Subject: Humanoid upper bodies for our teaching labs

Hello,

We run a group of university labs that study how robots learn manual skills from people. We need a humanoid upper body on a pole stand that bolts to a bench. An operator will lead it by remote control, or a computer will run it over USB. We expect to order 20 a year.

Each arm needs seven driven axes, each hand sixteen drives, and the head two, with a camera that looks where the face does. The reach from shoulder to fingertip should be at least 640 mm. The palm must hold 0.1 kg at full reach. Straight, level reaches last ten seconds at most; for the rest of an hour's session the arms hang or work bent.

Shelves limit the height to 1.2 m with the arms down, and the fingers must then hang clear of the stand. The footprint may be 450 mm wide and 400 mm deep, stop button included. Our benches take M8 bolts. One person has to lift the robot onto the bench, so please keep it under 12 kg without its power supplies.

The rooms reach 30 °C. Nothing on the robot may run above 12 V. One stop button, within reach of somebody standing behind it, must cut every drive, and the drives must stay off until they are deliberately restarted. Students break things, so an arm has to come off with hand tools while the stand stays bolted down.

We can spend about €4,000 per robot on materials and bought parts. We understand that you are a 3D printing workshop with 250 mm square beds and a small assembly bench, and that there is no money for moulds.

Kind regards,
Robot learning labs, purchasing

## Design

**What the brief comes down to**

The hardest case is a straight arm held level with 0.1 kg in the palm. The load sits 257 + 250 + 17 + 65 = 589 mm from the shoulder and adds 0.1 × 9.81 × 0.589 = 0.58 N m. With the arm's own weight I estimate 4.3 N m at the shoulder, or 4.8 N m if the prints come out fuller. Every gram far out on the arm counts.

**Design decisions**

1. **Cheap geared servos set the arm's limits.** Fourteen strain-wave drives at even €300 each would take €4,200. I use hobby-class bus servos with their own drivers and encoders, and accept that they hold a level arm only briefly.

2. **Printed PLA for the body.** Moulds are excluded, and machining this many curved shells would break the cost aim. PLA is stiff and prints cheaply, but softens near 60 °C. The pitch servo therefore gets a fan, the yaw servo gets air openings, and the computer lowers an arm when a servo reports 50 °C.

3. **Two poles instead of one.** A single column would need a beam out to shoulders 362 mm apart, and both arms' leads in one bore. Two 50 × 1.2 mm stainless tubes, 170 mm apart, put a support near each shoulder and a cable way in each. A 100 N push at shoulder height, 638 mm above the foot, bends one tube by 0.8 mm (FL³/3EI). A 30 mm tube of the same wall would give 4 mm.

4. **The arm sets the height.** Shoulder to fingertip is 713.5 mm. With the shoulder at 750 mm and a 6 mm base, straight fingers clear the plate by 30 mm. The crown comes to about 1,065 mm.

5. **An aluminium base.** The plate has about 104,000 mm² of area. At 6 mm it weighs 1.7 kg in aluminium and 4.9 kg in steel, which would push the robot past 12 kg. A rear tongue carries the stop button behind the electrics boxes.

6. **Bearings round the servo horns.** Pitch and upper-arm roll each turn in a 50 × 65 × 7 bearing, forearm roll in a 45 × 58 × 7, and head turn in a 25 × 37 × 7. Head nod runs on its servo's horn alone. Yaw and elbow are held on both sides, by the horn on one and a 6 × 22 × 7 bearing on the other.

7. **Shoulder yaw outgrows the smaller servo.** The 8.3 N m servo would give margin, but its 47 mm case and 5 mm horn fill 52 of the 54 mm between the carrier's cheeks, which leaves no walls. The 4.9 N m servo is 35 mm deep and about 140 g lighter, but it leaves too little torque in hand and has to give way to the larger one.

8. **Wrist servos in the forearm.** At the wrist, two 55 g servos would sit 157 and 132 mm farther out and add 0.16 N m. The elbow would then need up to 1.9 + 0.16 = 2.06 N m, and lose half of the 0.3 N m that its spring leaves in hand. They pull doubled lines from spools of 8 mm radius instead, limited to 1 N m, which is 125 N.

9. **Eight finger servos in the palm and eight in the forearm.** Sixteen in one row need 15 × 12.4 + 12.1 = 198 mm, and the forearm has 161.5 mm between its collar and its end block. Two rows side by side need 65 mm across their tabs, and the wrist end is 50 mm wide. Two servos fit behind each finger and work its knuckle. The forearm's eight curl the fingers and drive all four of the thumb's joints through lines over the wrist.

10. **Rolling finger joints.** Tendon pull presses two 5 mm radius drums together, so the 2 mm pins and the tie mainly keep them in line. Springs open the fingers. On all but the thumb, a cord makes the tip follow 0.7 of the curl, which saves a drive per finger.

**Torque, axis by axis** (needs are estimates)

| Axis | Needs, N m | Rated / peak, N m |
|---|---|---|
| Shoulder pitch | 4.3 to 4.8 | 2.7 / 8.3 |
| Shoulder yaw | 4.3 to 4.8 | 1.6 / 4.9 |
| Upper-arm roll | 1.7 to 1.9 | 1.0 / 2.9 |
| Elbow | 1.1 to 1.3 with the upper arm hanging and the forearm level (1.7 to 1.9 less its spring's 0.6), up to 2.8 in a level arm rolled to bend downward (1.9 + 0.94) | 1.6 / 4.9 |
| Forearm roll | 0.3 | 1.0 / 2.9 |
| Wrist pitch | 0.3 | 1.3 (1.0 × 10.4/8) |
| Wrist yaw | 0.3 | 2.6 (1.0 × 20.5/8) |
| Head nod | 0.4 | 1.0 / 2.9 |

Head turn carries no weight while the head is upright. A knuckle flexor pulls 0.06/0.006 = 10 N at rated torque, and a long finger tendon 0.06/0.008 = 7.5 N.

The horn screws bear hardest on the print at the elbow. At 4.9 N m each M3 carries 4,900/(4 × 7) = 175 N, which is 11.7 MPa on 5 mm of PLA.

**Power, leads and stop**

- Each side has a 12 V 8 A supply for its arm and a 5 V 4 A supply for its hand. Both stand off the robot.
- Leads rise inside the poles, except the camera's, which hangs behind the neck. A 12-pin plug behind each shoulder disconnects all of the arm beyond the pitch servo, which stays on the stand.
- Yaw, roll and the elbow chain have separately fused feeds. Every finger servo has a resettable fuse.
- The latching stop button drops the relays in both boxes. Only the start buttons bring power back. The fans run on.

**Making**

- **Prints:** PLA, laid so that bearing seats and long rails print well. The upper arm is split lengthwise to enclose its servos and bearing. Each half is about 220 mm long and fits the bed. Pin and tendon holes are drilled afterwards.
- **Bearing seats:** 0.1 mm of epoxy gap each side where a ring is glued, because a print holds no press fit. Split housings hold the outer rings of the shoulder, upper-arm and forearm bearings in grooves.
- **Base plate:** laser-cut 5052 aluminium, drilled and tapped.
- **Poles:** sawn 304 tube, cross-drilled in a jig and polished.
- **Wrist spools:** turned 6061 aluminium, broached for the servo's spline and tumbled, so that no edge cuts the line.
- **Bought:** servos, bearings, fans, camera, bus adapters, springs, pins, plugs and fasteners. The power and socket boards are our own, on FR4.

**Assembly and service**

1. Melt in the inserts, drill the pin holes, and centre and address the servos.
2. Close each socket on its pole and plug housing. Bolt poles, boxes and stop button to the base, and join the two collars with the back bracket and the chest tie.
3. Build each shoulder round its pitch servo and clamp its square stub in the collar.
4. Build each hand finger by finger on two cross rods, and hang it on the filled forearm.
5. Lay the trunk lead into the open arm, close the arm round it and the servos, and slip the spring over the elbow's hub. With the elbow fully bent, set the strut on the spring's end, swing it 130° from behind over the top into its slot, and bolt it. Hang the arm between the carrier's cheeks.
6. Add neck and head, plug in, and try each joint at low torque.

To remove an arm, pull its plug, cut the tie beside it and the one on the yaw axle's bracket, and undo nine screws: the yaw axle, two in its bracket, two in the rear cheek and four in the horn. Before an elbow's strut is unbolted, bend the elbow fully and hold the strut, because the spring swings it back by 130°.

**Check against the brief**

- **Seven axes an arm, sixteen drives a hand, two in the head, a camera in the face, control over USB:** met. An operator's remote control has to come through the same USB adapters, and its input device and software aren't part of this design. The labs still have to tell us whether they expect them from us.
- **Reach, 640 mm:** met, 713.5 mm.
- **0.1 kg at full reach:** not met. Yaw is the limit, with 4.8 N m needed at worst against a 4.9 N m peak. That is 98% of stall, so yaw must get the 8.3 N m servo, which costs about 140 g and an RS485 pair per arm. It needs a wider carrier, and the upper-arm roll joint 9 mm lower, because its case reaches 44 mm below the axis instead of 35.
- **Ten seconds level:** not met until yaw has the larger servo, and then to be tested for heat. Yaw holds a straight arm without time limit only up to 19° to 22° from hanging (1.6/4.8 to 1.6/4.3), and with the larger servo up to 34° to 39° (2.7/4.8 to 2.7/4.3).
- **The rest of an hour hanging or bent:** not met with the upper arm out to the side and the forearm level, where roll and yaw are over their ratings, or sloping down, where elbow and yaw are, or with the upper arm 45° forward and the forearm level, where pitch needs up to (4.8 − 1.9) × sin 45° + 1.9 = 4.0 N m against its 2.7 N m rating; otherwise to be tested. With the payload on a level forearm the elbow needs 1.7 to 1.9 N m, over its 1.6 N m rating. A torsion spring round its hub therefore carries 0.6 N m at a right angle, twice the missing 1.9 − 1.6 = 0.3 N m, because the arm's weight is an estimate. That leaves the servo up to 1.9 − 0.6 = 1.3 N m. At full bend the spring still gives 0.49 N m, which leaves 1.4 N m. Where the forearm slopes down from a level upper arm, the spring adds to the weight instead: bent by 45°, the elbow needs up to 1.9 × cos 45° + 0.77 = 2.1 N m, which it holds only briefly. It pushes a straight elbow with 0.94 N m, so the computer lets the arms hang with the elbow bent by about 34°, where the empty forearm balances it.
- **Height, 1.2 m, with fingers clear:** met, about 1,065 mm and 30 mm.
- **Footprint, 450 × 400 mm:** met on the bench, 400 × 340 mm, with four holes for M8. Above it the hanging arms measure about 485 mm across the elbows, and a fully nodded head reaches about 110 mm past the plate's front edge. With the elbows bent by 34°, the fingertips of the hanging arms reach 5 + 456.5 × sin 34° − 80 = 180 mm past it. The labs still have to tell us whether there is room for these overhangs.
- **Mass, 12 kg:** met by estimate at 9.5 kg, or 9.5 + 2 × 0.14 = 9.8 kg with the larger yaw servos. That leaves 2.2 kg for their carriers. Weigh the first one.
- **12 V:** met, since the supplies give 12 V and 5 V.
- **Stop and deliberate restart:** met. The button stands 28 mm from the plate's rear end, and has one contact for each side's relays.
- **Arm off with hand tools:** met, with one plug, two ties and nine screws, none of them in the base.
- **30 °C room:** to be tested, since PLA has little heat margin.
- **€4,000:** not costed. Hobby servos, PLA and the absence of moulds serve it, but a priced parts list has to show it before release.
- **20 a year:** not shown. The hours of printing and assembly per robot have to be worked out.

**Known weak spots:** no axis has a brake, so the arms sink when power goes, and the springs push straight elbows bent. As the stop relays drop, they must short the drives' 12 V feeds through a resistor, so that the turning motors brake the arms. The resistor still has to be sized, and whether the servos let that current through, and a hand below can then get away, has to be tried on the first arm. Upper-arm roll is above its rating with the upper arm out to the side, the elbow bent and the forearm level. Yaw then carries up to 4.8 − 1.9 = 2.9 N m, more than even the larger servo's 2.7 N m rating, and pitch is over its rating with the upper arm forward, so we ask the labs: how long must an arm work like that? Unless they rule such poses out, the overloaded joints need stronger servos, or springs that carry the excess. The supplies can't give every servo its peak at once, so the computer has to share out torque limits.

The model below still lacks the relays' braking contacts and the larger yaw servo. Both have to be in it before it is released for building.

design.py (build123d, millimetres) builds the pieces and their assembly, and ends with product, the parts list, where each made piece names the folder of its shop programs. Its other words: bodies: what moves as one, the first standing still; joins: how the copies of a body hold; joints: a tree, each at 0 in the pose drawn; stops: copies that meet at the end of a range; couples: gears, screws, belts and cables; cables: drawn only; order: each copy with the way it comes from, and how far; show: about six seconds of the product at work; stands: false if it is held, hung or bolted down; mounted: what a wall, door or bench holds; yearly: how many are made in a year; spec: the ratings, loads, sizes and flows of such a product; drives: what moves each axis; tools: tool points with their payload; harnesses: wires and cables with their ends, holds and runs, cut to length. Part 1 of 4:

FILE: design.py
import math
from collections import defaultdict
from functools import cache
from typing import NamedTuple

from build123d import *


# x is the robot's right, y its front. Limbs are drawn for the right side, hanging; the left ones are their mirror images.
X, Y, Z = Vector(1, 0, 0), Vector(0, 1, 0), Vector(0, 0, 1)
BOTH = (1, -1)
SIDES = {1: "right", -1: "left"}

# ---------------------------------------------------------------- skeleton
POLE_X, POLE_D, POLE_WALL = 85, 50, 1.2
TORSO_Z = 60  # heights of torso, neck and head count from here; a hanging arm's straight fingers clear the base plate by 30
POLE_TOP = 604
POLE_Z = (24, TORSO_Z + POLE_TOP)  # both ends
SHOULDER = (181, 5, 690)  # where axes 1, 2 and 3 meet
UPPER_ARM, FOREARM, WRIST = 257, 250, 17  # shoulder to elbow, to wrist yaw, to wrist pitch
PITCH_SEAM, ROLL_SEAM, FOREARM_SEAM = -48, -58, -68.5
SEAM = 0.5  # each side of a turning seam
SCORE_W, SCORE_DEEP = 1, 0.6  # a seam within one print is a groove
NECK_PIVOT, NOD_AXIS = (-67, 693), (8, 812)  # y, z
TURN_AXIS = (0, -21, 23)  # from the nod axis to the underside of the head housing
MASK_AT, MASK_TILT = (0, 40, 90), 8

ARM_AXES = ("shoulder pitch", "shoulder yaw", "upper arm roll", "elbow", "forearm roll", "wrist yaw", "wrist pitch")
ARM_RANGES = ((-45, 135), (0, 100), (-80, 80), (0, 120), (-80, 80), (-25, 25), (-50, 50))
ARM_POSE = {1: (36, 22, 0, 3, 20, 5, -12), -1: (53, 20, -14, 12, 0, 12, 2)}
DIGITS = ("index", "middle", "ring", "little", "thumb")
# Spread (the thumb's swing), knuckle, and half the angle of each rolling joint.
FINGER_RANGES = ((-15, 15), (0, 85), (0, 45), (0, 31.5))
THUMB_RANGES = ((0, 100), (0, 60), (0, 40), (0, 40))
TIP_SHARE = 0.7  # of a finger's curl, which its tip joint follows
HAND_POSE = {1: ((0, 22, 10, 7), (0, 20, 10, 7), (0, 22, 10, 7), (0, 20, 10, 7), (70, 8, 3, 16)),
             -1: ((-8, 16, 10, 7), (-9, 10, 10, 7), (-8, 22, 15, 10.5), (-8, 10, 10, 7), (95, 25, 10, 15))}
NOD_POSE, NOD_RANGE, TURN_RANGE = 30, (0, 40), (-35, 35)

# ---------------------------------------------------------------- skin
# Rows of a loft: place along it, the two ends of each width, and how full the section is (2 an ellipse, 4 nearly square).
SOCKET_OUTER = [(526, -33, 33, -40, 40, 2), (531, -36, 36, -43, 43, 2), (580, -34, 34, -43, 43, 1.9), (616, -32, 32, -42, 42, 1.9), (630, -30, 30, -39, 39, 2), (638, -24, 24, -31, 31, 2)]
SOCKET_INNER = [(526, -35, 35, -40, 40, 2), (531, -39, 39, -43, 43, 2), (558, -47, 47, -43, 43, 2.2), (594, -62, 62, -43, 43, 2.8), (614, -68, 68, -42, 42, 3.8), (638, -69, 69, -40, 40, 5)]
SHOULDER_ROWS = [(-122.5, -32, 32, -45, 28, 2.6), (-112, -38, 38, -49, 33, 2.6), (-90, -41, 41, -50, 39, 2.4), (-64, -43, 43, -49, 42, 2.3), (PITCH_SEAM - SEAM, -43, 43, -44, 43, 2)]
DELTOID_ROWS = [(ROLL_SEAM + SEAM, -37, 37, -37, 37, 2), (-40, -35, 40, -37, 36, 2.1), (-20, -34, 41, -35, 34, 2.3), (0, -35, 37, -32, 32, 2.6),
                (12, -33, 33, -30, 30, 2.8), (25, -24, 24, -26, 26, 2.8), (32, -14, 14, -19, 19, 2.5), (34.5, -5, 5, -9, 9, 2.2)]
MUSCLE_ROWS = [(-56.5, 24, 36.5, -5, 5, 2.6), (-48, 22, 40.5, -13, 13, 2.8), (-36, 18, 42.5, -22, 22, 3.2), (-20, 14, 42.8, -25.5, 25.5, 3.4), (-4, 14, 39, -24, 24, 3.4), (7, 14, 33, -20, 20, 3.2)]
UPPER_ROWS = [(-UPPER_ARM, -26, 25, -21, 21, 3.6), (-243, -27, 25, -25, 21, 3.2), (-222, -28, 26, -31, 20, 2.8), (-193, -29, 28, -38, 20, 2.4), (-162, -32, 32, -44, 27, 2.2),
              (-137, -35, 35, -46, 32, 2.2), (-105, -37, 37, -45, 35, 2.2), (-72, -37, 37, -41, 37, 2.1), (ROLL_SEAM - SEAM, -37, 37, -38, 37, 2)]
ELBOW_ROWS = [(FOREARM_SEAM + SEAM, -31.5, 31.5, -39, 31.5, 2.3), (-56, -31.5, 31.5, -40, 31, 2.4), (-28, -32, 30, -39, 25, 3), (-14, -32, 27, -35, 20, 3), (2, -28, 22, -26, 12, 3)]
FOREARM_ROWS = [(-241, -25, 25, -22, 22, 2.9), (-196, -26.5, 26.5, -24, 25, 2.8), (-156, -28, 28, -27, 27, 2.8), (-126, -29, 31, -29, 29, 3), (-94, -30, 35, -30, 30, 2.9), (FOREARM_SEAM - SEAM, -31.5, 38.5, -31.5, 31.5, 2.3)]
MASK_ROWS = [(-112, -30, 30, -50, 72, 1.8), (-100, -38, 38, -56, 83, 1.8), (-76, -45, 45, -60, 82, 1.9), (-45, -50, 50, -60, 80, 2.1), (-15, -53, 53, -60, 82, 2.4), (8, -54, 54, -60, 74, 2.3),
             (32, -52, 52, -60, 74, 2.3), (56, -44, 44, -50, 61, 2.2), (71, -29, 29, -32, 39, 2), (78, -10, 10, -10, 15, 2)]

# ---------------------------------------------------------------- bought units
PLAY, MOUTH = 0.2, 0.6  # a printed pocket round what it takes, each side, and the chamfer that leads a servo in
BOND = 0.1  # epoxy between a bearing's ring and its seat, each side: a print holds no press fit
SERVO_W, SERVO_L, SERVO_H, SERVO_NOSE = 24.72, 45.22, 35, 10.11  # Feetech STS3215 and STS3250
SERVO_SOCKET, SOCKET_PITCH, SOCKET_SUNK = -20, 11, 2.5  # two Molex 5264 sockets in its back
SERVO_HOLE_X, SERVO_HOLE_Y = 10.25, (-8.3, -29)
HORN_D, HORN_H, HORN_PCD, HORN_PILOT, HORN_GAP = 20, 3.5, 14, 6, 0.5
BIG_W, BIG_L, BIG_H, BIG_NOSE = 34, 62, 47, 18  # Feetech SM8512BL
BIG_HORN_D, BIG_HORN_H, BIG_HORN_PCD = 30, 5, 22
BIG_SOCKET, BIG_HOLES = (-18, -33), 22  # its socket, and the square of four M3 in its back
MICRO_W, MICRO_L, MICRO_H, MICRO_NOSE, MICRO_TOWER = 12.1, 23.2, 25.25, 6, 4  # Feetech SCS0009
MICRO_MIDDLE = MICRO_NOSE - MICRO_L / 2
MICRO_TABS, MICRO_HOLES, TAB_DROP, TAB_T, MICRO_LEAD = 32.5, 28.5, 8.1, 1.6, -22.6
MICRO_SPLINE, SERVO_SPLINE, SPLINE_H = (3.95, 20), (5.9, 25), 3
SPOOL_R, WRIST_SPOOL_R, SPOOL_Z, SPOOL_GROOVE = 6, 8, (0.5, 4.2), 2.4
# A finger's long tendon takes 37 mm: curl 12.1, knuckle 8.6, wrist pitch 13.8 and yaw 2.5. Its spool winds 41.9 in 300 degrees, which leaves 1.1 for stretch at the peak pull
# and 3.8 for tying the knot, whose slack is taken up by the servo's zero
LONG_SPOOL_R = 8
SPOOL_D, LONG_SPOOL_D, SPOOL_ROOM = 14, 17.6, 0.6  # over the flanges, and the gap round them
MICRO_HORN = (6.2, 9.4, 3.6, 1.4)  # the micro servo's moulded two-arm horn: hub, length as cut back, width and thickness of the arms
WRIST_SPOOL_D, WRIST_SPOOL_ROOT, WRIST_SPOOL_GROOVE, SPLINE_ROOT, SPLINE_FIT = 19, WRIST_SPOOL_R - 0.15, 1.6, 0.3, 0.04
SPOOL_WASHER = (3.2, 7, 0.5)
LARGE_BEARING, FOREARM_BEARING, HEAD_BEARING = (50, 65, 7), (45, 58, 7), (25, 37, 7)
HUB_BEARING, PITCH_BEARING, YAW_BEARING = (6, 22, 7), (4, 9, 4), (4, 10, 4)
SPACER = (6.2, 9, 15)
FAN, FAN_T, FAN_HOLES, FAN_BORE, FAN_HUB, FAN_LEAD = 30, 10, 24, 27.6, 13, (-7, -15, 1.2)
CAMERA = (68, 24, 28)
ADAPTER, ADAPTER_HOLES = (37, 56), ((-15, -24), (15, 24))
ADAPTER_SOCKETS = {"ttl": (-8, 2), "second ttl": (8, 2), "rs485": (0, -10)}
HEADS = {"ISO4762": {3: (5.5, 3, 2.5), 4: (7, 4, 3), 5: (8.5, 5, 4), 6: (10, 6, 5)}, "ISO7045": {2: (4, 1.6, 2)},
         "TAPPING": {2: (3.8, 1.66, 2), 2.2: (4.2, 1.83, 2.2), 2.9: (5.5, 2.41, 3)}}  # across, high, drive
NUTS = {3: (5.5, 2.4, 4), 4: (7, 3.2, 5), 5: (8, 4.7, 6.2), 6: (10, 5.2, 7)}  # nylon-insert nuts: across, hexagon, whole height
WASHERS = {6: (6.4, 12, 1.6)}
INSERTS = {3: 5, 4: 6, 6: 10}
CLEARANCE = {2: 2.4, 2.2: 2.6, 2.9: 3.3, 3: 3.4, 4: 4.5, 5: 5.5, 6: 6.6}


def about(size, middle=0):
    return (middle - size / 2, middle + size / 2)


class Screw(NamedTuple):
    """A screw in a link's frame: it bears at `at`, points along `way`, passes `grip`, and ends in a nut, an insert, plastic or a thread."""
    kind: str
    d: float
    length: float
    at: tuple
    way: Vector
    grip: float
    into: str = "thread"
    sunk: float = 40


def bolt(d, length, at, way, grip, into, sunk=40):
    return Screw("ISO4762", d, length, at, way, grip, into, sunk)


def tapper(d, length, at, way, grip, sunk=0):
    return Screw("TAPPING", d, length, at, way, grip, "plastic", sunk)


def square(pitch):
    return [(a * pitch / 2, b * pitch / 2) for a in BOTH for b in BOTH]


def horn_screws(servo, length=8, sunk=12, d=3, pcd=HORN_PCD, high=HORN_H):
    return [bolt(d, length, servo.from_local_coords((x, y, length + HORN_GAP)), -servo.z_dir, length + HORN_GAP - high, "thread", sunk) for x, y in square(pcd / math.sqrt(2))]


def case_screws(servo, y, back, sunk=0):
    return [Screw("ISO7045", 2, 6, servo.from_local_coords((s * SERVO_HOLE_X, y, -SERVO_H - 2.5 if back else 2.5)), servo.z_dir * (1 if back else -1), 2.5, "thread", sunk) for s in BOTH]


def tab_screws(servo):
    return [tapper(2, 8, servo.from_local_coords((0, MICRO_MIDDLE + s * MICRO_HOLES / 2, TAB_T - TAB_DROP)), -servo.z_dir, TAB_T) for s in BOTH]


def seat(at, shaft, nose):
    """Where a servo sits: the root of its shaft, the way the shaft points, and the way from its tail to its nose."""
    return Plane(at, nose.cross(shaft), shaft)


# ---------------------------------------------------------------- stand
BASE_X, BASE_Y, BASE_T, BASE_R, BENCH_HOLE = about(400), (-160, 80), 6, 15, 9
TONGUE = (40, -260)  # half width and end of the strip that carries the stop button
BASE_HALF = [(TONGUE[0], TONGUE[1]), (TONGUE[0], BASE_Y[0]), (BASE_X[1], BASE_Y[0]), (BASE_X[1], BASE_Y[1])]
BASE_OUTLINE = [(-x, y) for x, y in BASE_HALF] + BASE_HALF[::-1]
BENCH_HOLES = [(s * 180, y) for s in BOTH for y in (-45, 60)]
FOOT, FOOT_T, FOOT_TOP, FOOT_BOLT_Z = 92, 10, 112, 40
POLE_HOLE, POLE_PEG_Z = 5.2, 588  # pegs in the socket's halves clock it on the pole
POLE_HOLES_Z = (FOOT_BOLT_Z, TORSO_Z + POLE_PEG_Z)
FOOT_SCREWS = [bolt(5, 12, (x, y, BASE_T + 6.5), -Z, 6.5, "thread") for x, y in square(72)]
FOOT_BOLT = bolt(5, 70, (31, 0, FOOT_BOLT_Z), -X, 62, "nut")
FOOT_CLAMP, FOOT_SLIT, JAW_Z = bolt(4, 25, (9.5, 30.5, FOOT_TOP - 10), -X, 19, "nut"), 1.6, FOOT_TOP - 21  # takes up the pole's play
BOX_AT, BOX, BOX_WALL, BOARD_Z, PCB = (POLE_X, -108), (168, 84, 40), 2.4, 8, 1.6
ADAPTERS_AT, POWER_AT = {"hand": (-57, -11), "arm": (-17, -11)}, (40, -6)
POWER_BOARD, POWER_HOLES = (68, 66), [(a * 30, b * 29) for a in BOTH for b in BOTH]
POWER_INLETS, START_X = {12: -19, 5: 18}, 0  # along the board's rear edge: a 5.5 x 2.1 barrel jack, an XT30 plug, and the start button
JACK_PEG = (1.6, 3)  # the hole for the barrel jack's peg, and how far it lies behind the mouth
BOX_TIES = (-8, 0, 8)
BOX_SCREWS = [bolt(4, 8, (s * 66, 32, 3), -Z, 3, "thread", 0) for s in BOTH]
LID_SCREWS = [tapper(2.9, 9.5, (a * 80, b * 38, BOX[2] + 2), -Z, 2) for a in BOTH for b in BOTH]
BOARD_SCREWS = [tapper(2.9, 8, (at[0] + x, at[1] + y, BOARD_Z + PCB), -Z, PCB) for at, holes in (*((a, ADAPTER_HOLES) for a in ADAPTERS_AT.values()), (POWER_AT, POWER_HOLES)) for x, y in holes]
# The stop button faces upward behind the boxes, on the operator's side and out of the way of a falling arm
STOP_AT, STOP_W, STOP_H, STOP_WALL, STOP_NOTCH, STOP_TIE = (0, -232), 38, 54, 3, 70, (8, 34, 3)
STOP_SCREWS = [bolt(4, 8, (s * 27, 0, STOP_WALL), -Z, STOP_WALL, "thread", 0) for s in BOTH]
BASE_TAPS = [(p[0] + s.at[0], p[1] + s.at[1], s.d) for p, screws in ((STOP_AT, STOP_SCREWS), *(((k * POLE_X, 0), FOOT_SCREWS) for k in BOTH), *(((k * BOX_AT[0], BOX_AT[1]), BOX_SCREWS) for k in BOTH)) for s in screws]

# ---------------------------------------------------------------- torso
CHEST_Y, COLLAR_X, COLLAR_TOP, STUB, STUB_RIB = 43, (21.5, 58), 728, 44, (38, 43)
LOOP_EXIT_Z, HEAD_LEAD_Z, RISER_Y, RISER_D = 611, 618, -16, 14
ARM_SOCKET_AT = Plane((POLE_X, -42.5, LOOP_EXIT_Z), X, -Y)  # the mouth of a Molex Micro-Fit 3.0 panel housing, just proud of the skin, where the arm is unplugged
ARM_SOCKET, ARM_SOCKET_EARS = (21.9, 7.9, 16.9), (27, (-11, -9))
ARM_PLUG, LATCH_W, LATCH_H, CATCH_Z = (18.9, 6.9, (-6, 8)), 3.4, 3, -3  # the plug goes 6 in and stands 8 out; its latch rides over the housing to the catch
LATCH_ROOM = (8, 4.4, 7)  # wide, high over the plug, and deep: the latch lifts by 0.6 to let go, and its thumb pad stands outside
LOOP_TIES = {1: Plane((POLE_X - 7, -43, 590), X, -Y), -1: Plane((POLE_X - 7, -40.5, 632), X, -Y)}  # sunk bars, to one of which the shoulder loop is tied beside its plug
SOCKET_BOLTS = [bolt(4, 30, (POLE_X + 12, s * 33, 535 + 22 * k), -X, 24, "nut") for s in BOTH for k in range(5)]
CAP_BOLTS = [bolt(4, 25, (47, s * 35, 708), -Z, 18.5, "insert") for s in BOTH]
BRACKET_X, BRACKET_Z, BRACKET_BACK, EAR_R, TRUSS_BOSS = 45, (645, 677), -77, 17, 23
BRACKET_DISH = (-66, 10)  # y of the hollow's floor between the ears, and its blend
BRACKET_HOLES = [(s * 37, z) for s in BOTH for z in (653, 669)]
BACK_BOLTS = [bolt(4, 35, (x, -CHEST_Y - 29, z), Y, 29, "insert") for x, z in BRACKET_HOLES]
CHEST_BOLTS = [bolt(4, 10, (x, CHEST_Y + 4, z), -Y, 4, "insert") for x, z in BRACKET_HOLES]

# ---------------------------------------------------------------- neck and head
TRUSS_X, TRUSS_GAP, TRUSS_FOOT, NOD_SLANT = 20, 2.5, 727, 29
TRUSS_OUTLINE = [(-79, 702), (-49, 742, 120), (-20, 800), (9, 812), (8, 752, 60), (20, TRUSS_FOOT), (6, TRUSS_FOOT), (-46, 713, 10), (-53, 688)]
TRUSS_WINDOW = [(-57, 717), (-42, 742), (-21, 783), (4, 788), (3, 752), (11, 732), (4, 732)]
TRUSS_BARS = [((6, 780), (-34, 761)), ((6, 762), (-46, 738)), ((6, 762), (-22, 785)), ((12, 733), (-34, 761)), ((-12, 752), (-3, 729)), ((-3, 729), (-42, 744)), ((-42, 742), (-42, 718))]
NOD_SERVO = seat((SERVO_H / 2, *NOD_AXIS), X, Y.rotate(Axis.X, NOD_SLANT))
NOD_CASE_SCREWS = case_screws(NOD_SERVO, SERVO_HOLE_Y[1], False)
TRUSS_BOLTS = [bolt(3, 35, (-15, y, z), X, 30, "nut") for y, z in ((3, 790), (-23, 775))]
NECK_BOLT = bolt(6, 80, (-35, *NECK_PIVOT), X, 70, "nut")
NECK_SCREWS = [tapper(2.9, 13, (s * 10, 13.5, TRUSS_FOOT - 6.5), Z, 6.5) for s in BOTH]  # keep the neck from tipping back
HEAD_R, HEAD_H, HEAD_NOSE, HEAD_LUG = 24, 56, 38.5, 6.5
TURN_SERVO = seat((0, 0, 11.5), -Z, -Y)
MASK_BOLTS = [bolt(3, 25, (-HEAD_LUG - 3, 44, z), X, 2 * HEAD_LUG + 6, "nut", 0) for z in (20, 33)]
MASK_PLACE = Pos(MASK_AT) * Rot(MASK_TILT, 0, 0)
MASK_SIDE = [(0, 90), (0, -85, 6), (61, -109), (110, -109), (110, 90)]
MASK_WALL, CAMERA_AT, SHELF_Z = 2.6, (0, 52, 42), 8
# x, z, width, length and height of nose, its bridge, eye sockets, cheekbones, cheeks and lips
FACE = [(0, -27, 12, 9, 13), (0, -8, 8, 15, 7), (27, 4, 15, 10, -7), (38, -20, 14, 13, 4), (35, -55, 14, 15, -4), (0, -53, 17, 5, 3), (0, -66, 14, 5, 3)]
RIM_TIE, SHELF_TIE, HEAD_TIE = (6, 18), (-40, 6), Plane((17.5, 6, HEAD_H - 4))
CAMERA_BOLTS = [bolt(3, 8, (s * 18, CAMERA_AT[1] - 3, CAMERA_AT[2]), Y, 3, "thread", 0) for s in BOTH]

# ---------------------------------------------------------------- shoulder and upper arm, from the shoulder's centre
PITCH_SERVO = seat((-63, 0, 0), X, Z)
PITCH_CASE_SCREWS = [bolt(3, 20, PITCH_SERVO.from_local_coords((x, y, -BIG_H - 14)), X, 14, "thread") for x, y in square(BIG_HOLES)]  # reached through the hollow stub
PITCH_RING = Plane.YZ.offset(-57)
FAN_AT = Plane((-79, -37, 0), X, -Y)
FAN_COLLAR = ((-5, 43, 9), (4, 37, 5.6), (8.5, 35, 4.6))  # height, width and corner of the blend that rises round the fan
FAN_SCREWS = [tapper(2.9, 16, FAN_AT.from_local_coords((x, y, FAN_T)), Y, FAN_T) for x, y in square(FAN_HOLES)]
HOUSING_BOLTS = [bolt(4, 65, (-116, -30, 4), Y, 59, "nut"), bolt(4, 65, (-116, -30, -18), Y, 59, "nut"), bolt(4, 50, (-68, -22, 27), Y, 44, "nut"), bolt(4, 25, (-55.5, -10, -38.5), Y, 19, "nut")]
COWL = [(PITCH_SEAM + SEAM, 43), (-13, 41), (23, 32)]  # place, radius
CHEEK_Y, CHEEK_R, BARREL_ROOM, HUB_D = 27, 21, 36.5, 35
COWL_SIDE = [(-60, 46), (-13, 46), (-13, 25), (6, 20), (0, -CHEEK_R), (-16, -CHEEK_R), (-38, -32), (-38, -46), (-60, -46)]
YAW_SERVO = seat((0, SERVO_H / 2, 0), Y, Z)
YAW_CASE_SCREWS = [*case_screws(YAW_SERVO, SERVO_HOLE_Y[0], False), *case_screws(YAW_SERVO, SERVO_HOLE_Y[1], False, 20)]
YAW_WINDOW, YAW_VENTS = (11, (-28, -6)), ((-9, -3, 3, 9), (-27, 2))  # windows bare the yaw servo's flanks between its ends, and slots behind the carrier let air in
YAW_RING = Plane((0, -59, 0), X, -Y)
TRUNNION_END, HUB_END = -44, -75
YAW_AXLE = bolt(6, 35, (0, -69, 0), Y, 25, "insert")
CHEEK_BOLTS = [bolt(6, 35, (-37.5, -CHEEK_Y - 2, 22), Y, 25, "insert"), bolt(3, 10, (-40.5, -CHEEK_Y - 5, -20), Y, 5, "insert")]
CHEEK_SLEEVE = Plane((-37.5, -4, 22), X, -Y)
CAP_SEAM, OUTRIGGER_FOOT, OUTRIGGER_W = 9, -33, 20
DELTOID_BOLTS = [bolt(4, 12, (s * 20, s * 11, CAP_SEAM + 6), -Z, 6, "insert") for s in BOTH]
OUTRIGGER_BOLTS = [bolt(3, 8, (s * 5.5, OUTRIGGER_FOOT - 4, -32), Y, 4, "insert", 0) for s in BOTH]
DELTOID_SEAMS, HUB_RELIEF = (-15, 18.5), (-30, 77)  # y of the long seam and z of the one across; floor and diameter of the recess round the hub
SMALL_HOLE, DELTOID_HOLES = 2.5, [((28, -22, 21.5), (21, -17, 16.5)), ((24, -31, 5.5), (21.5, -25, 4.5))]
LEAD_IN, OUTRIGGER_TIE = ((-11, -17, -47), (-21, -44, -34)), (-13.1, -63, -21)
ROLL_SERVO = seat((0, 0, -71), Z, Y)
ROLL_CASE_SCREWS = [case_screws(ROLL_SERVO, y, True, 20)[1] for y in SERVO_HOLE_Y]  # in the inner shell
ROLL_RING = Plane.XY.offset(-67)
UPPER_BOLTS = [bolt(4, 25, (-18.5, y, z), X, 18.5, "insert") for y, z in ((-35, -120), (13, -162), (-26, -190), (-19, -225))] + [bolt(4, 20, (-13.5, 28, -76), X, 13.5, "insert")]
PANEL_CUT = [(28.5, -50), (20, -235), (60, -235), (60, -50)]  # x, z
PANEL_SCREWS = [tapper(2.2, 9.5, (31, y, -86), -X, 4.3, 12) for y in (12, -17)]
PANEL_VENTS, VENT_Y, VENT_BAR = [(-114, 4, 9.5), (-125, 7, 12.5), (-136, 7, 11.5)], -8, 5  # z, width and length of each pair; the bar between them
PANEL_PEG, ELBOW_SOLID = (-16.5, -213), -218  # y, z of the panel's peg; where the arm's hollow ends
INNER_SEAM = (-228, ROLL_SEAM)  # z of the ends of the seam on the arm's inner flank
SHELL_FRAME = Rot(90, 0, 0)  # the long shells are drawn as they lie on the printer's bed
ARM_TIE = Plane((-28.3, -7, -150), Y, X)
ELBOW_SERVO = seat((-22, 0, -UPPER_ARM), -X, -Z)
ELBOW_CASE_SCREWS = case_screws(ELBOW_SERVO, SERVO_HOLE_Y[1], False, 8)
ELBOW_R, ELBOW_CHEEK, ELBOW_SLOT, ELBOW_HUB_D, ELBOW_SCOOP = 22, -25.5, (13, 20.5), 31, 14.6

# ---------------------------------------------------------------- elbow block, from the elbow
ELBOW_RING = Plane.YZ.offset(44)
ELBOW_AXLE = bolt(6, 35, (54, 0, 0), -X, 25, "nut")
STRUT_W, STRUT_FOOT = 18, 29
STRUT_SIDE = [(52, 10), (60, 10, 3), (60, -17, 12), (36, -47, 3), (STRUT_FOOT, -47), (STRUT_FOOT, -33), (52, -16.5)]
STRUT_BOLT = bolt(4, 12, (STRUT_FOOT + 6, 0, -40), -X, 6, "insert")
FOREARM_SERVO = seat((0, 0, -59.5), -Z, Y)
FOREARM_CASE_SCREWS = case_screws(FOREARM_SERVO, SERVO_HOLE_Y[1], True, 25)
FOREARM_RING = Plane.XY.offset(-67)
ELBOW_BOLTS = [bolt(6, 35, (-21, 12, -48), -Y, 24, "insert"), bolt(3, 16, (24.5, 11, -52.5), -Y, 11, "insert")]
ELBOW_HOLES = [*(((35, s * 13.5, -42.5), (24, s * 13.5, -42.5)) for s in BOTH), ((16, -41, -64.5), (13, -33, -64.5)), ((27, 24, -64.5), (23, 20.5, -64.5)), ((-21, -40, -48), (-18, -29, -48))]
ELBOW_TIE = Plane((22, 6, -38), Y, -X)
ELBOW_SLEEVE = Plane((-21, 3, -48), X, -Y)
# A torsion spring round the elbow's hub helps to carry the forearm: 5.8 turns of 2 wire, 39 across their middle when free, give 3.7 N mm a degree.
# It is wound by 250 degrees with the arm straight (0.94 N m), 160 at a right angle (0.6) and 130 at full bend (0.49)
TORSION_D, TORSION_R = 2, 18.3  # wire, and radius of the coil as fitted
TORSION_X, TORSION_LEGS = (29, 42.5), (22.5, 55.5)  # where the coil and its last turn begin, and where their legs end in the arm and in the strut

# ---------------------------------------------------------------- forearm and hand: x toward the little finger, y out of the back of the hand
DECK, COVER_WALL = (-4.5, 8), 1.8
COVER_TOP, BULKHEAD, END_BLOCK = -71.5, (-133.5, -130.7), (-241, -233)
WRIST_SERVOS = [seat((12.5, -SERVO_H / 2, -93.1), -Y, X), seat((-10.5, -SERVO_H / 2, -118.1), -Y, -X)]  # pitch, yaw
SPINES = [(0, -107), (2.5, -107), (2.5, -80), (8, -71), (2.5, -71), (0, -78)], [(0, -104), (2.5, -104), (2.5, -111), (4, -113), (4, -120), (2.5, -122), (2.5, BULKHEAD[1]), (0, BULKHEAD[0]),
                                                                                    (0, -118.5), (1.6, -118.5), (1.6, -114.5), (0, -114.5)]  # carry them by their backs; the second takes a cable tie
PLUG_WAY, SPINE_ROOT = 11, ((-13, -5.5), -126)  # the hand bus's plug slides in over the bulkhead, beside the root of the second spine
BANK_PITCH, BANK_DUTIES = 12.4, ("thumb tip", "middle long", "ring long", "index long", "little long", "thumb bend", "thumb curl", "thumb swing")
BANK = [seat((8.1 * (-1) ** k, DECK[0] - TAB_DROP, -139.8 - BANK_PITCH * k), -Y, X * (-1) ** k) for k in range(len(BANK_DUTIES))]
HUB_AT, HUB_T = Plane((0, 15, -183.2), X, Y), 1.2  # the socket board's y points to the wrist
HUB_W, HUB_ENDS, HUB_HOLES, HUB_EAR, HUB_PITCH = 16, (-38.2, 34.5), [(a * 12.2, b * 31) for a in BOTH for b in BOTH], 7, 6.8
HUB_SOCKETS = [(s, (k - 3.5) * HUB_PITCH) for s in BOTH for k in range(8)]  # J1 to J16: edge, place along it
HUB_SCREWS = [tapper(2.2, 6.5, HUB_AT.from_local_coords((x, y, HUB_T)), -Y, HUB_T) for x, y in HUB_HOLES if x * y < 0]
COVER_SCREWS = [tapper(2.2, 22, (s * x, DECK[1] + 3, z), -Y, 3 + DECK[1] - DECK[0], 20) for s in BOTH for x, z in ((23.5, -146), (21.5, -208))]
FOREARM_WINDOWS = [(-19, -109, 9, 17, 4), (19, -103, 16, 17, 4), (-2, -162, 19, 17, 3), (-13, -202, 10, 14, 4.5), (9, -202, 11, 18, 5), (-11, -224, 13, 11, 2), (8, -224, 14, 11, 2)]  # x, z, wide, long, corner
FOREARM_SLITS = (25, 14.5, -177, 2.4, 48)  # x, y, z, wide and long: one along each edge of the cover
PLATE_Y, WRIST_WAY, WRIST_EAR, PULLEY_R, PULLEY_KNOT = (17, 22), 20, 20.5, 10.4, -8
# The two tendons of each wrist spool go to opposite sides, so that yaw leaves the length of each loop as it is.
# Spool, its rim, side of the wrist, y at the bulkhead, eye in the guide post, y beside the bank, y at the wrist
WRIST_TENDONS = [(0, 1, 1, -20, 0, -10.2, 8), (0, -1, -1, -22.6, 1, -12, -9), (1, 1, 1, -20.6, 1, -12, -2), (1, -1, -1, -20, 0, -10.2, -2)]
SPOOL_EYES = [(s * (WRIST_SPOOL_R - 0.4), 0) for s in BOTH]
LINE_CLAMPS = [Screw("ISO7045", 2, 3, (0, s * 5.7, SPOOL_Z[1]), -Z, 0, sunk=0) for s in BOTH]
POST_Z, POST_T, POST_EYES = {1: -153.8, -1: -164.6}, 8, ((20.4, -14.6), (18.2, -18))
PLATE_SCREWS = [bolt(3, 8, (s * 14.5, PLATE_Y[0] + 3, 13), -Y, 3, "insert", 5) for s in BOTH]  # from the yaw axis
BLOCK_X, BLOCK_Y = 17.2, 16.6
FINGER_PITCH, PALM_BACK, PALM_FACE, PALM_PLATE_T = 17.5, 7, -19, 2
PALM_STAGGER = 1  # the two spools of a finger stand to either side, so that the line of the near one passes the far one
PALM_SERVOS = {side: [seat((side * s * PALM_STAGGER, DECK[0] - TAB_DROP, z), -Y, Z) for s, z in zip(BOTH, (-21, -54))] for side in BOTH}  # both hands have the same sections
KNUCKLE_EYES = {s: (s * (SPOOL_R + PALM_STAGGER), DECK[0] - TAB_DROP - SPOOL_GROOVE) for s in BOTH}
ROD_GRIP, ROD_SPACER = 60, (4.3, 7, 8)
CROSS_RODS = [bolt(4, 65, (-ROD_GRIP / 2, y, z), X, ROD_GRIP, "nut") for y, z in ((0, 0), (1.2, -79.5))]
SPREAD_Z = {"edge": -89, "middle": -93}
GUIDE_POST = (-84, -77)
PALM_SCREWS = [tapper(2.2, 6.5, (s * x, PALM_FACE - PALM_PLATE_T, z), Y, PALM_PLATE_T) for s in BOTH for x, z in ((30.5, -4.5), (1.5 * FINGER_PITCH, -80.5))]
BACK_SCREWS = [tapper(2.2, 6.5, (s * 36.4, 1.2, z), X * -s, 1.4, 4) for s in BOTH for z in (-11, -43)]
HAND_ROWS = [(8, 36.9, -15, 12, 0.3), (-8, 37.2, -19, 17.5, 0.5), (-32, 37.5, -20.5, 20, 2.8), (-60, 37.5, -20.5, 20, 4.4), (-88, 37.2, -18, 16, 5)]  # z, half width, skirt, crest, furrow
THUMB_AT = Plane((-27, -28.5, -24), Y, X)  # the thumb points away from the little finger, its pad to the fingertips
KNUCKLE, PROXIMAL, MIDDLE, TIP = 9.5, {"long": 34, "short": 28}, 15, 18
ROLLER_R, FINGER_W, PIN_D, PIN_HOLE, TIE_T, TENDON_Y = 5, 12, 2, 2.2, 3, 4
# A plain pin, ISO 2338 4 h8, through both walls of the wrist block: 0.03 to 0.05 tight in their reamed hole, a push fit in the bearings, and shut in by the wrist plates
YAW_PIN, YAW_PIN_SEAT = (4, 40), 3.95
LINE_HOLE, TUBE_D, LINE_WAY, TUBE_SEAT = 1.5, 1.6, 1, 3.5  # a line is tied through the first; a sheath stands in a seat, on the shoulder round the line's way
LIGAMENT_X, LIGAMENT_KNOT, FLEXOR_KNOT, TIE_SLOT = 4.4, (-0.6, 5.5), (-0.6, -18), 3.2
# The return cord lies on a smaller waist at the tip joint, so that the tip leads and keeps the coupling cord taut. That cord passes the curl joint
# on the palm side and the tip joint over a groove on the back, and lets the tip bend by 0.7 of the curl; x and y of its eyes, and x of its groove
RETURN_R, TIP_RETURN_R, COUPLING_EYE, COUPLING_X = 2.75, 1.9, (1.1, -1.9), 2.6
# Both springs are 20 free. Curl: 5.4 solid, 0.24 N a mm, 1.4 N as fitted, 3.1 N closed. Knuckle: 6.8 solid, 0.9 N a mm, 5.4 N as fitted, 11.3 N closed.
# Its 24 N mm hold the knuckle straight against the long tendon (11) and the finger's weight (4), and preload the two flexors, which so hold an open finger's spread with 20 N mm
SPRING_D, SPRING_AT, SPRING_FITTED = 3, (2.6, 3.6, -8), 14
RETURN_KNOT, TUBE_Y = -5.6, -10.2  # the return cord is tied to the knuckle itself, and so pulls no finger aside
# In the thumb's frame: the groove of its pulley, its knot, and the eyes for its swing tendons and for the flexors of tip, curl and bend
SWING_R, SWING_KNOT = 4.7, -3.3
SWING_GUIDE, SWING_EYES, FLEXOR_GUIDE, FLEXOR_EYES = (9, 19), (0, SWING_R), (1.5, 7), (-8, -10.5, -13)
# The sheath of one swing tendon stands in the socket of a hollow screw, which tightens their loop as it is turned out
ADJUSTER = bolt(3, 10, THUMB_AT.from_local_coords((SWING_EYES[0], 0, SWING_GUIDE[1] + 5)), -X, 5, "insert", 0)
JAM_NUT = (5.5, 2.4)
# Tubes over the wrist, in the order of the forearm's servos; the last has two.
# x and y where each enters the forearm's end block, which it passes at a slant, and x and y beside the yaw pin
WRIST_TUBES = [(2.8, -16, 3, -6.5), (1.1, -16, -3.2, -9.6), (4.5, -16, 3, -9.6), (-0.6, -16, -4.9, -9.6), (6.2, -16, 4.7, -9.6),
               (1, -13, -3.2, -6.5), (4, -13, 4.7, -6.5), (-3.8, -15, -5.5, -7.5), (-9.5, -15, -8.5, -7.5)]
TUBE_SLANT, LINER_FLOOR = 30, -15
TUBE_WAY, EYE_WAY = (-Z.rotate(Axis.X, s * TUBE_SLANT) for s in BOTH)
# The tendon guide: how many tubes lie in its trough, and their pitch; y of its web, underside, floor and top; z of its start, of the bend toward the end block's notch, and of its end
GUIDED, LANE, TROUGH_W, TROUGH_DRIFT, GUIDE_WALL, GUIDE_LEG = 5, 1.7, 8.8, 2.8, 1.1, 5.4
GUIDE_Y, GUIDE_Z, EYE_AHEAD, EYE_LAND = (-12.9, -17.4, -18.6, -20.1), (-147, -215, -231), 8.6, 2.5
LANE_Y, LINER_GAP = GUIDE_Y[2] - TUBE_D / 2, (-207, -219)  # from the ends of the fixed tubes to those of the liners, which the wrist slides 9 in and 7 out
GUIDE_SCREWS = {k: tapper(2, 16, tab_screws(BANK[k])[1].at - Y * 8, Y, TAB_T + 8) for k in (2, 3, 6, 7)}
SHEATH_STOPS, STOP_LAND = [Vector(x, y, END_BLOCK[1]) for x, y, *_ in WRIST_TUBES[GUIDED:]], 4


# ================================================================ features, used inside BuildPart
CUT, KEEP = Mode.SUBTRACT, Mode.INTERSECT
FAR = (-1000, 1000)
ON_BASE = (Align.CENTER, Align.CENTER, Align.MIN)


def space(x=FAR, y=FAR, z=FAR):
    """A box over three spans, as a tool."""
    return Solid.make_box(*(max(s) - min(s) for s in (x, y, z)), Plane(tuple(min(s) for s in (x, y, z))))


def round_space(at, way, d, length):
    return Solid.make_cylinder(d / 2, length, Plane(at, z_dir=way))


def block(x=FAR, y=FAR, z=FAR, mode=Mode.ADD):
    with Locations(tuple(sum(s) / 2 for s in (x, y, z))):
        Box(*(max(s) - min(s) for s in (x, y, z)), mode=mode)


def across(axis, place):
    """The sketch plane square to an axis; its coordinates are the other two, in the order x, y, z."""
    return {"x": Plane.YZ.offset(place), "y": Plane.XZ.offset(-place), "z": Plane.XY.offset(place)}[axis]


def pull(sketch, axis, span, mode):
    extrude(sketch, amount=max(span) - min(span), dir={"x": X, "y": Y, "z": Z}[axis], mode=mode)


def disc(axis, d, span, *centres, mode=Mode.ADD):
    """Round bosses or holes along an axis."""
    with BuildSketch(across(axis, min(span))) as s:
        with Locations(*(centres or [(0, 0)])):
            Circle(d / 2)
    pull(s.sketch, axis, span, mode)


def prism(axis, span, *outlines, mode=Mode.ADD):
    """Outlines extruded along an axis; a third number rounds a corner."""
    with BuildSketch(across(axis, min(span))) as s:
        for outline in outlines:
            corners = [p[:2] for p in outline]
            clockwise = sum(a[0] * b[1] - b[0] * a[1] for a, b in zip(corners, corners[1:] + corners[:1])) < 0
            Polygon(*(corners[::-1] if clockwise else corners), align=None)
            for u, v, radius in (p for p in outline if len(p) == 3):
                fillet(s.vertices().sort_by_distance((u, v, 0))[0], radius)
    pull(s.sketch, axis, span, mode)


def oblong(u, v, radius):
    return [(u[0], v[0], radius), (u[1], v[0], radius), (u[1], v[1], radius), (u[0], v[1], radius)]


def turned(way, profile, at=(0, 0, 0), mode=Mode.ADD):
    """A profile of (radius, place) revolved about the line through at."""
    side = way.cross(Vector(1, 2, 3)).normalized()
    with BuildSketch(Plane(at, side, side.cross(way))) as s:
        Polygon(*profile, align=None)
    revolve(s.sketch.faces(), Axis(at, way), mode=mode)


def passage(d, *ends):
    """Slanting holes, each from one point to another."""
    add([round_space(a, Vector(b) - Vector(a), d, (Vector(b) - Vector(a)).length) for a, b in ends], mode=CUT)


def curved_slot(span, radius, width, middle, sweep):
    with BuildSketch(across("z", min(span))) as s:
        with BuildLine(mode=Mode.PRIVATE):
            path = CenterArc((0, 0), radius, middle - sweep / 2, sweep)
        SlotArc(path, width)
    pull(s.sketch, "z", span, CUT)


def even(rows, count):
    """Rows at even steps, on curves that pass through the given ones and never overshoot them."""
    steps = [math.hypot(b[0] - a[0], max(abs(v - u) for u, v in zip(a[1:5], b[1:5]))) for a, b in zip(rows, rows[1:])]
    rates = [[(v - u) / h for u, v in zip(a, b)] for a, b, h in zip(rows, rows[1:], steps)]
    slopes = [rates[0], *([2 * p * q / (p + q) if p * q > 0 else 0 for p, q in zip(a, b)] for a, b in zip(rates, rates[1:])), rates[-1]]
    out = []
    for i in range(count):
        s, k = i * sum(steps) / (count - 1), 0
        while k < len(steps) - 1 and s > steps[k]:
            s, k = s - steps[k], k + 1
        t, h = s / steps[k], steps[k]
        out.append([(1 + 2 * t) * (1 - t) ** 2 * a + t * (1 - t) ** 2 * h * p + t * t * (3 - 2 * t) * b + t * t * (t - 1) * h * q
                    for a, b, p, q in zip(rows[k], rows[k + 1], slopes[k], slopes[k + 1])])
    return out


def section(z, x0, x1, y0, y1, full, relief=()):
    """relief: smooth swellings and hollows of the front, alike on both sides."""
    points, count = [], 52 if relief else 20
    for k in range(count):
        turn = (k + (34 if relief else 7)) * math.tau / count
        c, s = math.cos(turn), math.sin(turn)
        reach = (abs(c) ** full + abs(s) ** full) ** (-1 / full)
        point = Vector((x0 + x1 + (x1 - x0) * reach * c) / 2, (y0 + y1 + (y1 - y0) * reach * s) / 2, z)
        rise = sum(high * math.exp(-((abs(point.X) - x) / wide) ** 2 - ((z - level) / long) ** 2) for x, level, wide, long, high in relief if s > 0)
        points.append(point + Vector(c, s) * rise * min(1, 2 * s))
    return Wire([Edge.make_spline(points, periodic=True, parameters=list(range(count + 1)))])


def skin(rows, wall=0, at=Plane.XY, count=14, relief=()):
    """A smooth solid through the rows; with a wall, the room inside it, which runs out past an open end."""
    rows = even(rows, count)
    if wall:
        near = [(rows[max(k - 1, 0)], rows[min(k + 1, count - 1)]) for k in range(count)]
        rows = [[r[0], *(r[i] + wall * math.hypot(1, (b[i] - a[i]) / (b[0] - a[0])) * (1 if i % 2 else -1) for i in range(1, 5)), r[5]] for r, (a, b) in zip(rows, near)]
        rows[0][0] -= 1
        rows[-1][0] += 1
        rows = [r for r in rows if min(r[2] - r[1], r[4] - r[3]) > 5 * wall]
    return Solid.make_loft([at * section(*r, relief) for r in rows])


def hollow(room, *kept):
    """Takes the room out, but for the ribs, bulkheads and bosses that are kept."""
    for rib in kept:
        room = Compound(room.cut(rib).solids())
    add(room.solids(), mode=CUT)


def mirrored(piece):
    with BuildPart() as p:
        add(piece.solid().mirror(Plane.YZ))
    return p.part


def sided(side, place):
    """A place on the right side, or its mirror image."""
    if side > 0:
        return place
    p = Plane(place)
    return Plane((-p.origin.X, p.origin.Y, p.origin.Z), (p.x_dir.X, -p.x_dir.Y, -p.x_dir.Z), (-p.z_dir.X, p.z_dir.Y, p.z_dir.Z)).location


def screw_holes(*screws):
    """Counterbore and clearance hole, then the pilot hole, the insert's seat or the nut's pocket."""
    tools = []
    for s in screws:
        head, clear = head_well(s)[2], CLEARANCE[s.d] / 2
        profile = ([(0, -s.sunk), (head, -s.sunk), (head, 0)] if s.sunk else [(0, 0)]) + [(clear, 0), (clear, s.grip)]
        if s.into == "plastic":
            profile += [(0.39 * s.d, s.grip), (0.39 * s.d, s.length + 1)]
        if s.into == "insert":
            profile += [((s.d + 1) / 2, s.grip), ((s.d + 1) / 2, max(s.length, s.grip + INSERTS[s.d]) + 1.5)]
        place = Plane(s.at, z_dir=s.way)
        tool = Solid.revolve(Face(Wire.make_polygon([(r, 0, z) for r, z in (*profile, (0, profile[-1][1]))])), 360, Axis.Z)
        if s.into == "nut":
            corner = Vector((NUTS[s.d][0] + PLAY) / math.sqrt(3), 0, s.grip)
            deep = NUTS[s.d][1] + 0.5
            tool = tool.fuse(Solid.extrude(Face(Wire.make_polygon([corner.rotate(Axis.Z, 60 * k) for k in range(6)])), Z * deep), round_space((0, 0, s.grip + deep), Z, 2 * nut_well(s)[2], 1.5 * s.sunk + 1))
        tools.append(tool.moved(place.location))
    add(tools, mode=CUT)


def blunt_wells(body, out, *wells):
    """Where a screw's well (start, way, radius) leaves the skin at a flat angle, a cross hole takes off its knife edge."""
    for start, way, r in wells:
        line = Axis(Vector(start) + out * r, way)
        mouth = max((point for point, _ in body.find_intersection_points(line)), key=way.dot)
        add(round_space(mouth - out * r, out, min(1.7 * r, 7), 3 * r), mode=CUT)


def head_well(s):
    return s.at, -s.way, (WASHERS[s.d][1] if s.d in WASHERS else HEADS[s.kind][s.d][0]) / 2 + 0.35


def nut_well(s):
    return s.at, s.way, (NUTS[s.d][0] + PLAY) / math.sqrt(3) + PLAY / 2


def bosses(screws, d):
    return [round_space(Vector(s.at) - s.way * 40, s.way, d, s.length + 80) for s in screws]


def servo_pocket(place, w=SERVO_W, length=SERVO_L, h=SERVO_H, nose=SERVO_NOSE, front=PLAY, back=PLAY, mouth=None):
    """A sliding fit, in which the case finds the line of its bearing before screws draw it onto one face. mouth: the axis along which it comes in, and where the pocket is open or split."""
    spans = {"x": about(w + 2 * PLAY), "y": (nose - length - PLAY, nose + PLAY), "z": (-h - back, front)}
    add(space(**spans).moved(place.location), mode=CUT)
    if mouth:
        axis, at = mouth
        (u0, u1), (v0, v1) = (span for name, span in spans.items() if name != axis)
        rims = [across(axis, at + run) * Wire.make_polygon([(u0 - out, v0 - out), (u1 + out, v0 - out), (u1 + out, v1 + out), (u0 - out, v1 + out)])
                for run, out in ((-2 * MOUTH, -MOUTH), (0, MOUTH), (2 * MOUTH, -MOUTH))]
        add(Solid.make_loft(rims, ruled=True).moved(place.location), mode=CUT)


def micro_pocket(place):
    servo_pocket(place, MICRO_W, MICRO_L, MICRO_H, MICRO_NOSE)


def plug_window(place, deep):
    add(space(about(23), about(9, SERVO_SOCKET), (-SERVO_H - deep, -SERVO_H)).moved(place.location), mode=CUT)


def horn_seat(place, screws, high=HORN_H):
    """Mates with the servo's disc horn: four screws round its pilot."""
    add(round_space(place.from_local_coords((0, 0, high)), place.z_dir, HORN_PILOT + PLAY, 2), mode=CUT)
    screw_holes(*screws)


def ring_groove(place, bearing, behind):
    """Takes a bearing's outer ring between two lips, in a housing of two halves."""
    _, d, w = bearing
    turned(place.z_dir, [(0, -behind), (d / 2 - 1.5, -behind), (d / 2 - 1.5, -PLAY), (d / 2, -PLAY), (d / 2, w), (d / 2 - 1.5, w), (d / 2 - 1.5, w + 3), (0, w + 3)], place.origin, CUT)


def hub_seat(place, bore, deep):
    """Takes a hub bearing over nearly its whole width; its bright outer ring shows in the chamfered mouth."""
    r = HUB_BEARING[1] / 2 + BOND
    turned(place.z_dir, [(0, -deep), (bore / 2, -deep), (bore / 2, -0.6), (r - 2, -0.6), (r - 2, 0), (r, 0), (r, 6.4), (r + 0.6, 7), (0, 7)], place.origin, CUT)


def sheath_stop(at, way, land, seat):
    """A seat for a sheath's end from at along way, and the line's way back through its shoulder."""
    turned(way, [(0, -land), (LINE_WAY / 2, -land), (LINE_WAY / 2, -0.2), (TUBE_D / 2, 0), (TUBE_D / 2, seat), (0, seat)], at, CUT)


def tie_bridge(place, root=1):
    """A bar along the place's y, 4 mm over the wall, with room for a cable tie under it."""
    add(space(about(3), about(10), (-root, 4)).moved(place.location))
    add(space(about(3), about(4), (0, 2)).moved(place.location), mode=CUT)


def lead_in(r, end, way):
    """Profile points of a spigot's chamfered end."""
    return [(0, end), (r - 0.5, end), (r, end + 0.5 * way)]


# ================================================================ bought pieces
def make_screw(kind, d, length):
    head, high, drive = HEADS[kind][d]
    point = (0.2, 0.8 * d) if kind == "TAPPING" else (0.38 * d, 0.12 * d)
    crown = (0.45 * head, 0.9 * high) if kind == "ISO4762" else (0.33 * head, 0.55 * high)
    with BuildPart() as p:
        turned(Z, [(0, -length), (point[0], -length), (d / 2, point[1] - length), (d / 2, 0), (head / 2, 0), (head / 2, crown[1]), (crown[0], high), (0, high)])
        with BuildSketch(Plane.XY.offset(high)):
            if kind == "ISO4762":
                RegularPolygon(drive / 2, 6, major_radius=False)
            else:
                Rectangle(drive, 0.5)
                Rectangle(0.5, drive)
        extrude(amount=-0.55 * high, mode=CUT)
    return p.part

def make_nut(d):
    flats, hexagon, high = NUTS[d]
    with BuildPart() as p:
        with BuildSketch():
            RegularPolygon(flats / 2, 6, major_radius=False)
        extrude(amount=hexagon)
        disc("z", 0.94 * flats, (hexagon, high))
        chamfer(p.edges().group_by(Axis.Z)[-1], 0.07 * flats)
        disc("z", d, (0, high), mode=CUT)
    return p.part


def make_jam_nut():
    with BuildPart() as p:
        with BuildSketch():
            RegularPolygon(JAM_NUT[0] / 2, 6, major_radius=False)
            Circle(ADJUSTER.d / 2, mode=CUT)
        extrude(amount=JAM_NUT[1])
    return p.part


def make_hollow_screw():
    with BuildPart() as p:
        add(make_screw(*ADJUSTER[:3]))
        disc("z", LINE_WAY, FAR, mode=CUT)
    return p.part


def make_sleeve(bore, d, length):
    with BuildPart() as p:
        disc("z", d, (0, length))
        disc("z", bore, (0, length), mode=CUT)
    return p.part


def make_insert(d):
    return make_sleeve(d, d + 1, -INSERTS[d])


def make_dowel(d, length):
    with BuildPart() as p:
        Cylinder(d / 2, length, align=ON_BASE)
        chamfer(p.edges().filter_by(GeomType.CIRCLE), d / 10)
    return p.part


def make_pin(d, length):
    with BuildPart() as p:
        add(make_dowel(d, length))
        with PolarLocations(d / 2, 3):  # the ridges beside the grooves, which stand 0.1 proud and bite into the hole
            Box(0.3, 0.25, length / 2, align=ON_BASE, mode=CUT)
    return p.part


def make_spring(wire):
    return make_sleeve(SPRING_D - 2 * wire, SPRING_D, SPRING_FITTED)


def make_elbow_spring(k, length):
    """The coil (0) or its last turn (1), each with its leg along the axis: they move with different limbs."""
    with BuildPart() as p:
        add(make_sleeve(2 * TORSION_R - TORSION_D - 0.2, 2 * TORSION_R + TORSION_D + 0.2, length))
        disc("z", TORSION_D, (1, TORSION_LEGS[k] - TORSION_X[k]), (0, BOTH[k] * TORSION_R))
    return p.part


def make_inner_ring(bore, d, w):
    return make_sleeve(bore, bore + 0.32 * (d - bore), w)


def make_outer_ring(bore, d, w):
    shield, rim = (bore + 0.32 * (d - bore)) / 2 + 0.04, (d - 0.25 * (d - bore)) / 2
    with BuildPart() as p:
        turned(Z, [(shield, 0.3), (rim, 0.3), (rim, 0), (d / 2, 0), (d / 2, w), (rim, w), (rim, w - 0.3), (shield, w - 0.3)])
    return p.part


@cache
def make_servo_case():
    with BuildPart() as p:
        prism("z", (-SERVO_H, 0), oblong(about(SERVO_W), (SERVO_NOSE - SERVO_L, SERVO_NOSE), 2.5))
        disc("z", 6, (-4.1, 0), mode=CUT)
        block(about(22.6), about(7, SERVO_SOCKET), (-SERVO_H, SOCKET_SUNK - SERVO_H), CUT)
        for s in BOTH:
            block(about(10.1, s * SOCKET_PITCH / 2), about(4.1, SERVO_SOCKET), (-SERVO_H, SOCKET_SUNK + 4.7 - SERVO_H), CUT)
        for span in ((-5, 0), (-SERVO_H, 5 - SERVO_H)):
            disc("z", 2, span, *[(s * SERVO_HOLE_X, y) for s in BOTH for y in SERVO_HOLE_Y], mode=CUT)
    return p.part


def make_horn(d=HORN_D, high=HORN_H, pcd=HORN_PCD, thread=3, shaft=SERVO_SPLINE[0]):
    with BuildPart() as p:
        disc("z", shaft, (-4, HORN_GAP))
        disc("z", d, (HORN_GAP, high))
        disc("z", HORN_PILOT, (high, high + 1.5))
        chamfer(p.edges().group_by(Axis.Z)[-1], 0.5)
        disc("z", thread, (HORN_GAP, high), *square(pcd / math.sqrt(2)), mode=CUT)
    return p.part


def make_big_servo_case():
    with BuildPart() as p:
        prism("z", (-BIG_H, 0), oblong(about(BIG_W), (BIG_NOSE - BIG_L, BIG_NOSE), 3))
        disc("z", 7.7, (-4.1, 0), mode=CUT)
        disc("z", 3, (-BIG_H, 8 - BIG_H), *square(BIG_HOLES), mode=CUT)
        for s in BOTH:
            block((s * BIG_W / 2, s * (BIG_W / 2 - 4.7)), about(4.1, BIG_SOCKET[0]), about(12.6, BIG_SOCKET[1]), CUT)
    return p.part


def make_micro_servo_case():
    with BuildPart() as p:
        block(about(MICRO_W), about(MICRO_L, MICRO_MIDDLE), (-MICRO_H, -MICRO_TOWER))
        disc("z", 11.6, (-MICRO_TOWER, 0))
        disc("z", 5.5, (-MICRO_TOWER, 0), (0, -6.5))
        block(about(MICRO_W), about(MICRO_TABS, MICRO_MIDDLE), (-TAB_DROP, TAB_T - TAB_DROP))
        disc("z", 2.2, (-TAB_DROP, 0), *[(0, MICRO_MIDDLE + s * MICRO_HOLES / 2) for s in BOTH], mode=CUT)
        disc("z", MICRO_SPLINE[0] + 0.1, (-4.1, 0), mode=CUT)
    return p.part


def serration(d, teeth):
    return [tuple(Vector(d / 2 - 0.2 * (k % 2), 0).rotate(Axis.Z, 90 + 180 * k / teeth))[:2] for k in range(2 * teeth)]


def make_spline_shaft(d, teeth, thread):
    with BuildPart() as p:
        disc("z", d, (-4, SPLINE_ROOT))
        prism("z", (SPLINE_ROOT, SPLINE_H), serration(d, teeth))
        disc("z", thread, (-3, SPLINE_H), mode=CUT)
    return p.part


def make_micro_horn():
    hub, length, w, t = MICRO_HORN
    with BuildPart() as p:
        disc("z", MICRO_SPLINE[0], (-4, SPLINE_ROOT))
        disc("z", hub, (SPLINE_ROOT, SPLINE_H))
        prism("z", (SPLINE_H - t, SPLINE_H), oblong(about(length), about(w), 1))
        disc("z", 2, (-3, SPLINE_H), mode=CUT)
    return p.part


def make_fan_frame():
    with BuildPart() as p:
        prism("z", (0, FAN_T), oblong(about(FAN), about(FAN), 2.5))
        disc("z", FAN_BORE, (0, FAN_T), mode=CUT)
        with BuildSketch(Plane.XY.offset(FAN_T)):
            Circle(FAN_HUB / 2)
            for angle in (45, -45):
                Rectangle(FAN_BORE + 1, 2.6, rotation=angle)
        extrude(amount=-1.8)
        disc("z", 3, (3, FAN_T))
        disc("z", 3.2, (0, FAN_T), *square(FAN_HOLES), mode=CUT)
    return p.part


def make_fan_rotor():
    with BuildPart() as p:
        disc("z", FAN_HUB, (0.6, 7.8))
        with Locations((0, 0, 4.2)), PolarLocations(9.2, 7):
            Box(8.6, 7.5, 0.8, rotation=(48, 0, 0))
        disc("z", FAN_BORE - 1, (0, FAN_T), mode=KEEP)
        disc("z", 3.1, (2.9, FAN_T), mode=CUT)
    return p.part


def make_camera():
    with BuildPart() as p:
        prism("y", (0, CAMERA[1]), oblong(about(CAMERA[0]), about(CAMERA[2]), 4))
        turned(Y, [(0, CAMERA[1] - 2), (4, CAMERA[1] - 3), (9, CAMERA[1]), (0, CAMERA[1])], mode=CUT)  # lens
        disc("y", 3, (0, 7), *[(s.at[0], 0) for s in CAMERA_BOLTS], mode=CUT)
        prism("y", (0, 6.7), oblong(about(2.6), about(8.4), 1.2), mode=CUT)  # USB-C
    return p.part


def make_bus_adapter():
    with BuildPart() as p:
        prism("z", (0, PCB), oblong(about(ADAPTER[0]), about(ADAPTER[1]), 2))
        disc("z", 3.2, (0, PCB), *ADAPTER_HOLES, mode=CUT)
        prism("y", (-28, -20.5), oblong(about(9), (PCB - 0.1, PCB + 3.3), 1.2))  # USB-C
        prism("y", (-28, -21.3), oblong(about(8.4), about(2.6, PCB + 1.6), 1), mode=CUT)
        for name, (x, y) in ADAPTER_SOCKETS.items():
            w, t = 12.6 if name == "rs485" else 10.1, 4.1
            block(about(w + 1.4, x), about(t + 1.4, y), (PCB, PCB + 6))
            block(about(w, x), about(t, y), (PCB + 0.8, PCB + 6), CUT)
        block(about(10.6), (20, 28), (PCB, PCB + 10))  # screw terminals of the servo supply
        disc("y", 3, (22, 28), (-2.5, PCB + 4), (2.5, PCB + 4), mode=CUT)
        disc("z", 3.4, (PCB + 8.5, PCB + 10), (-2.5, 24), (2.5, 24), mode=CUT)
    return p.part


def arm_socket_room(play=0, past=0):
    """The housing, and its two ears."""
    (w, h, deep), (span, ears) = ARM_SOCKET, ARM_SOCKET_EARS
    return space(about(w + 2 * play), about(h + 2 * play), (-deep - past, past)), space(about(span + 2 * play), about(4 + 2 * play), (ears[0] - play, ears[1] + play))


def make_arm_socket():
    (w, h, (deep, _)), top = ARM_PLUG, ARM_SOCKET[1] / 2
    with BuildPart() as p:
        add(arm_socket_room())
        block(about(w + PLAY), about(h + PLAY), (deep - PLAY, 0), CUT)
        prism("x", about(2), [(top, -0.5), (top + 1, CATCH_Z + 0.4), (top + 1, CATCH_Z), (top, CATCH_Z)])
    return p.part
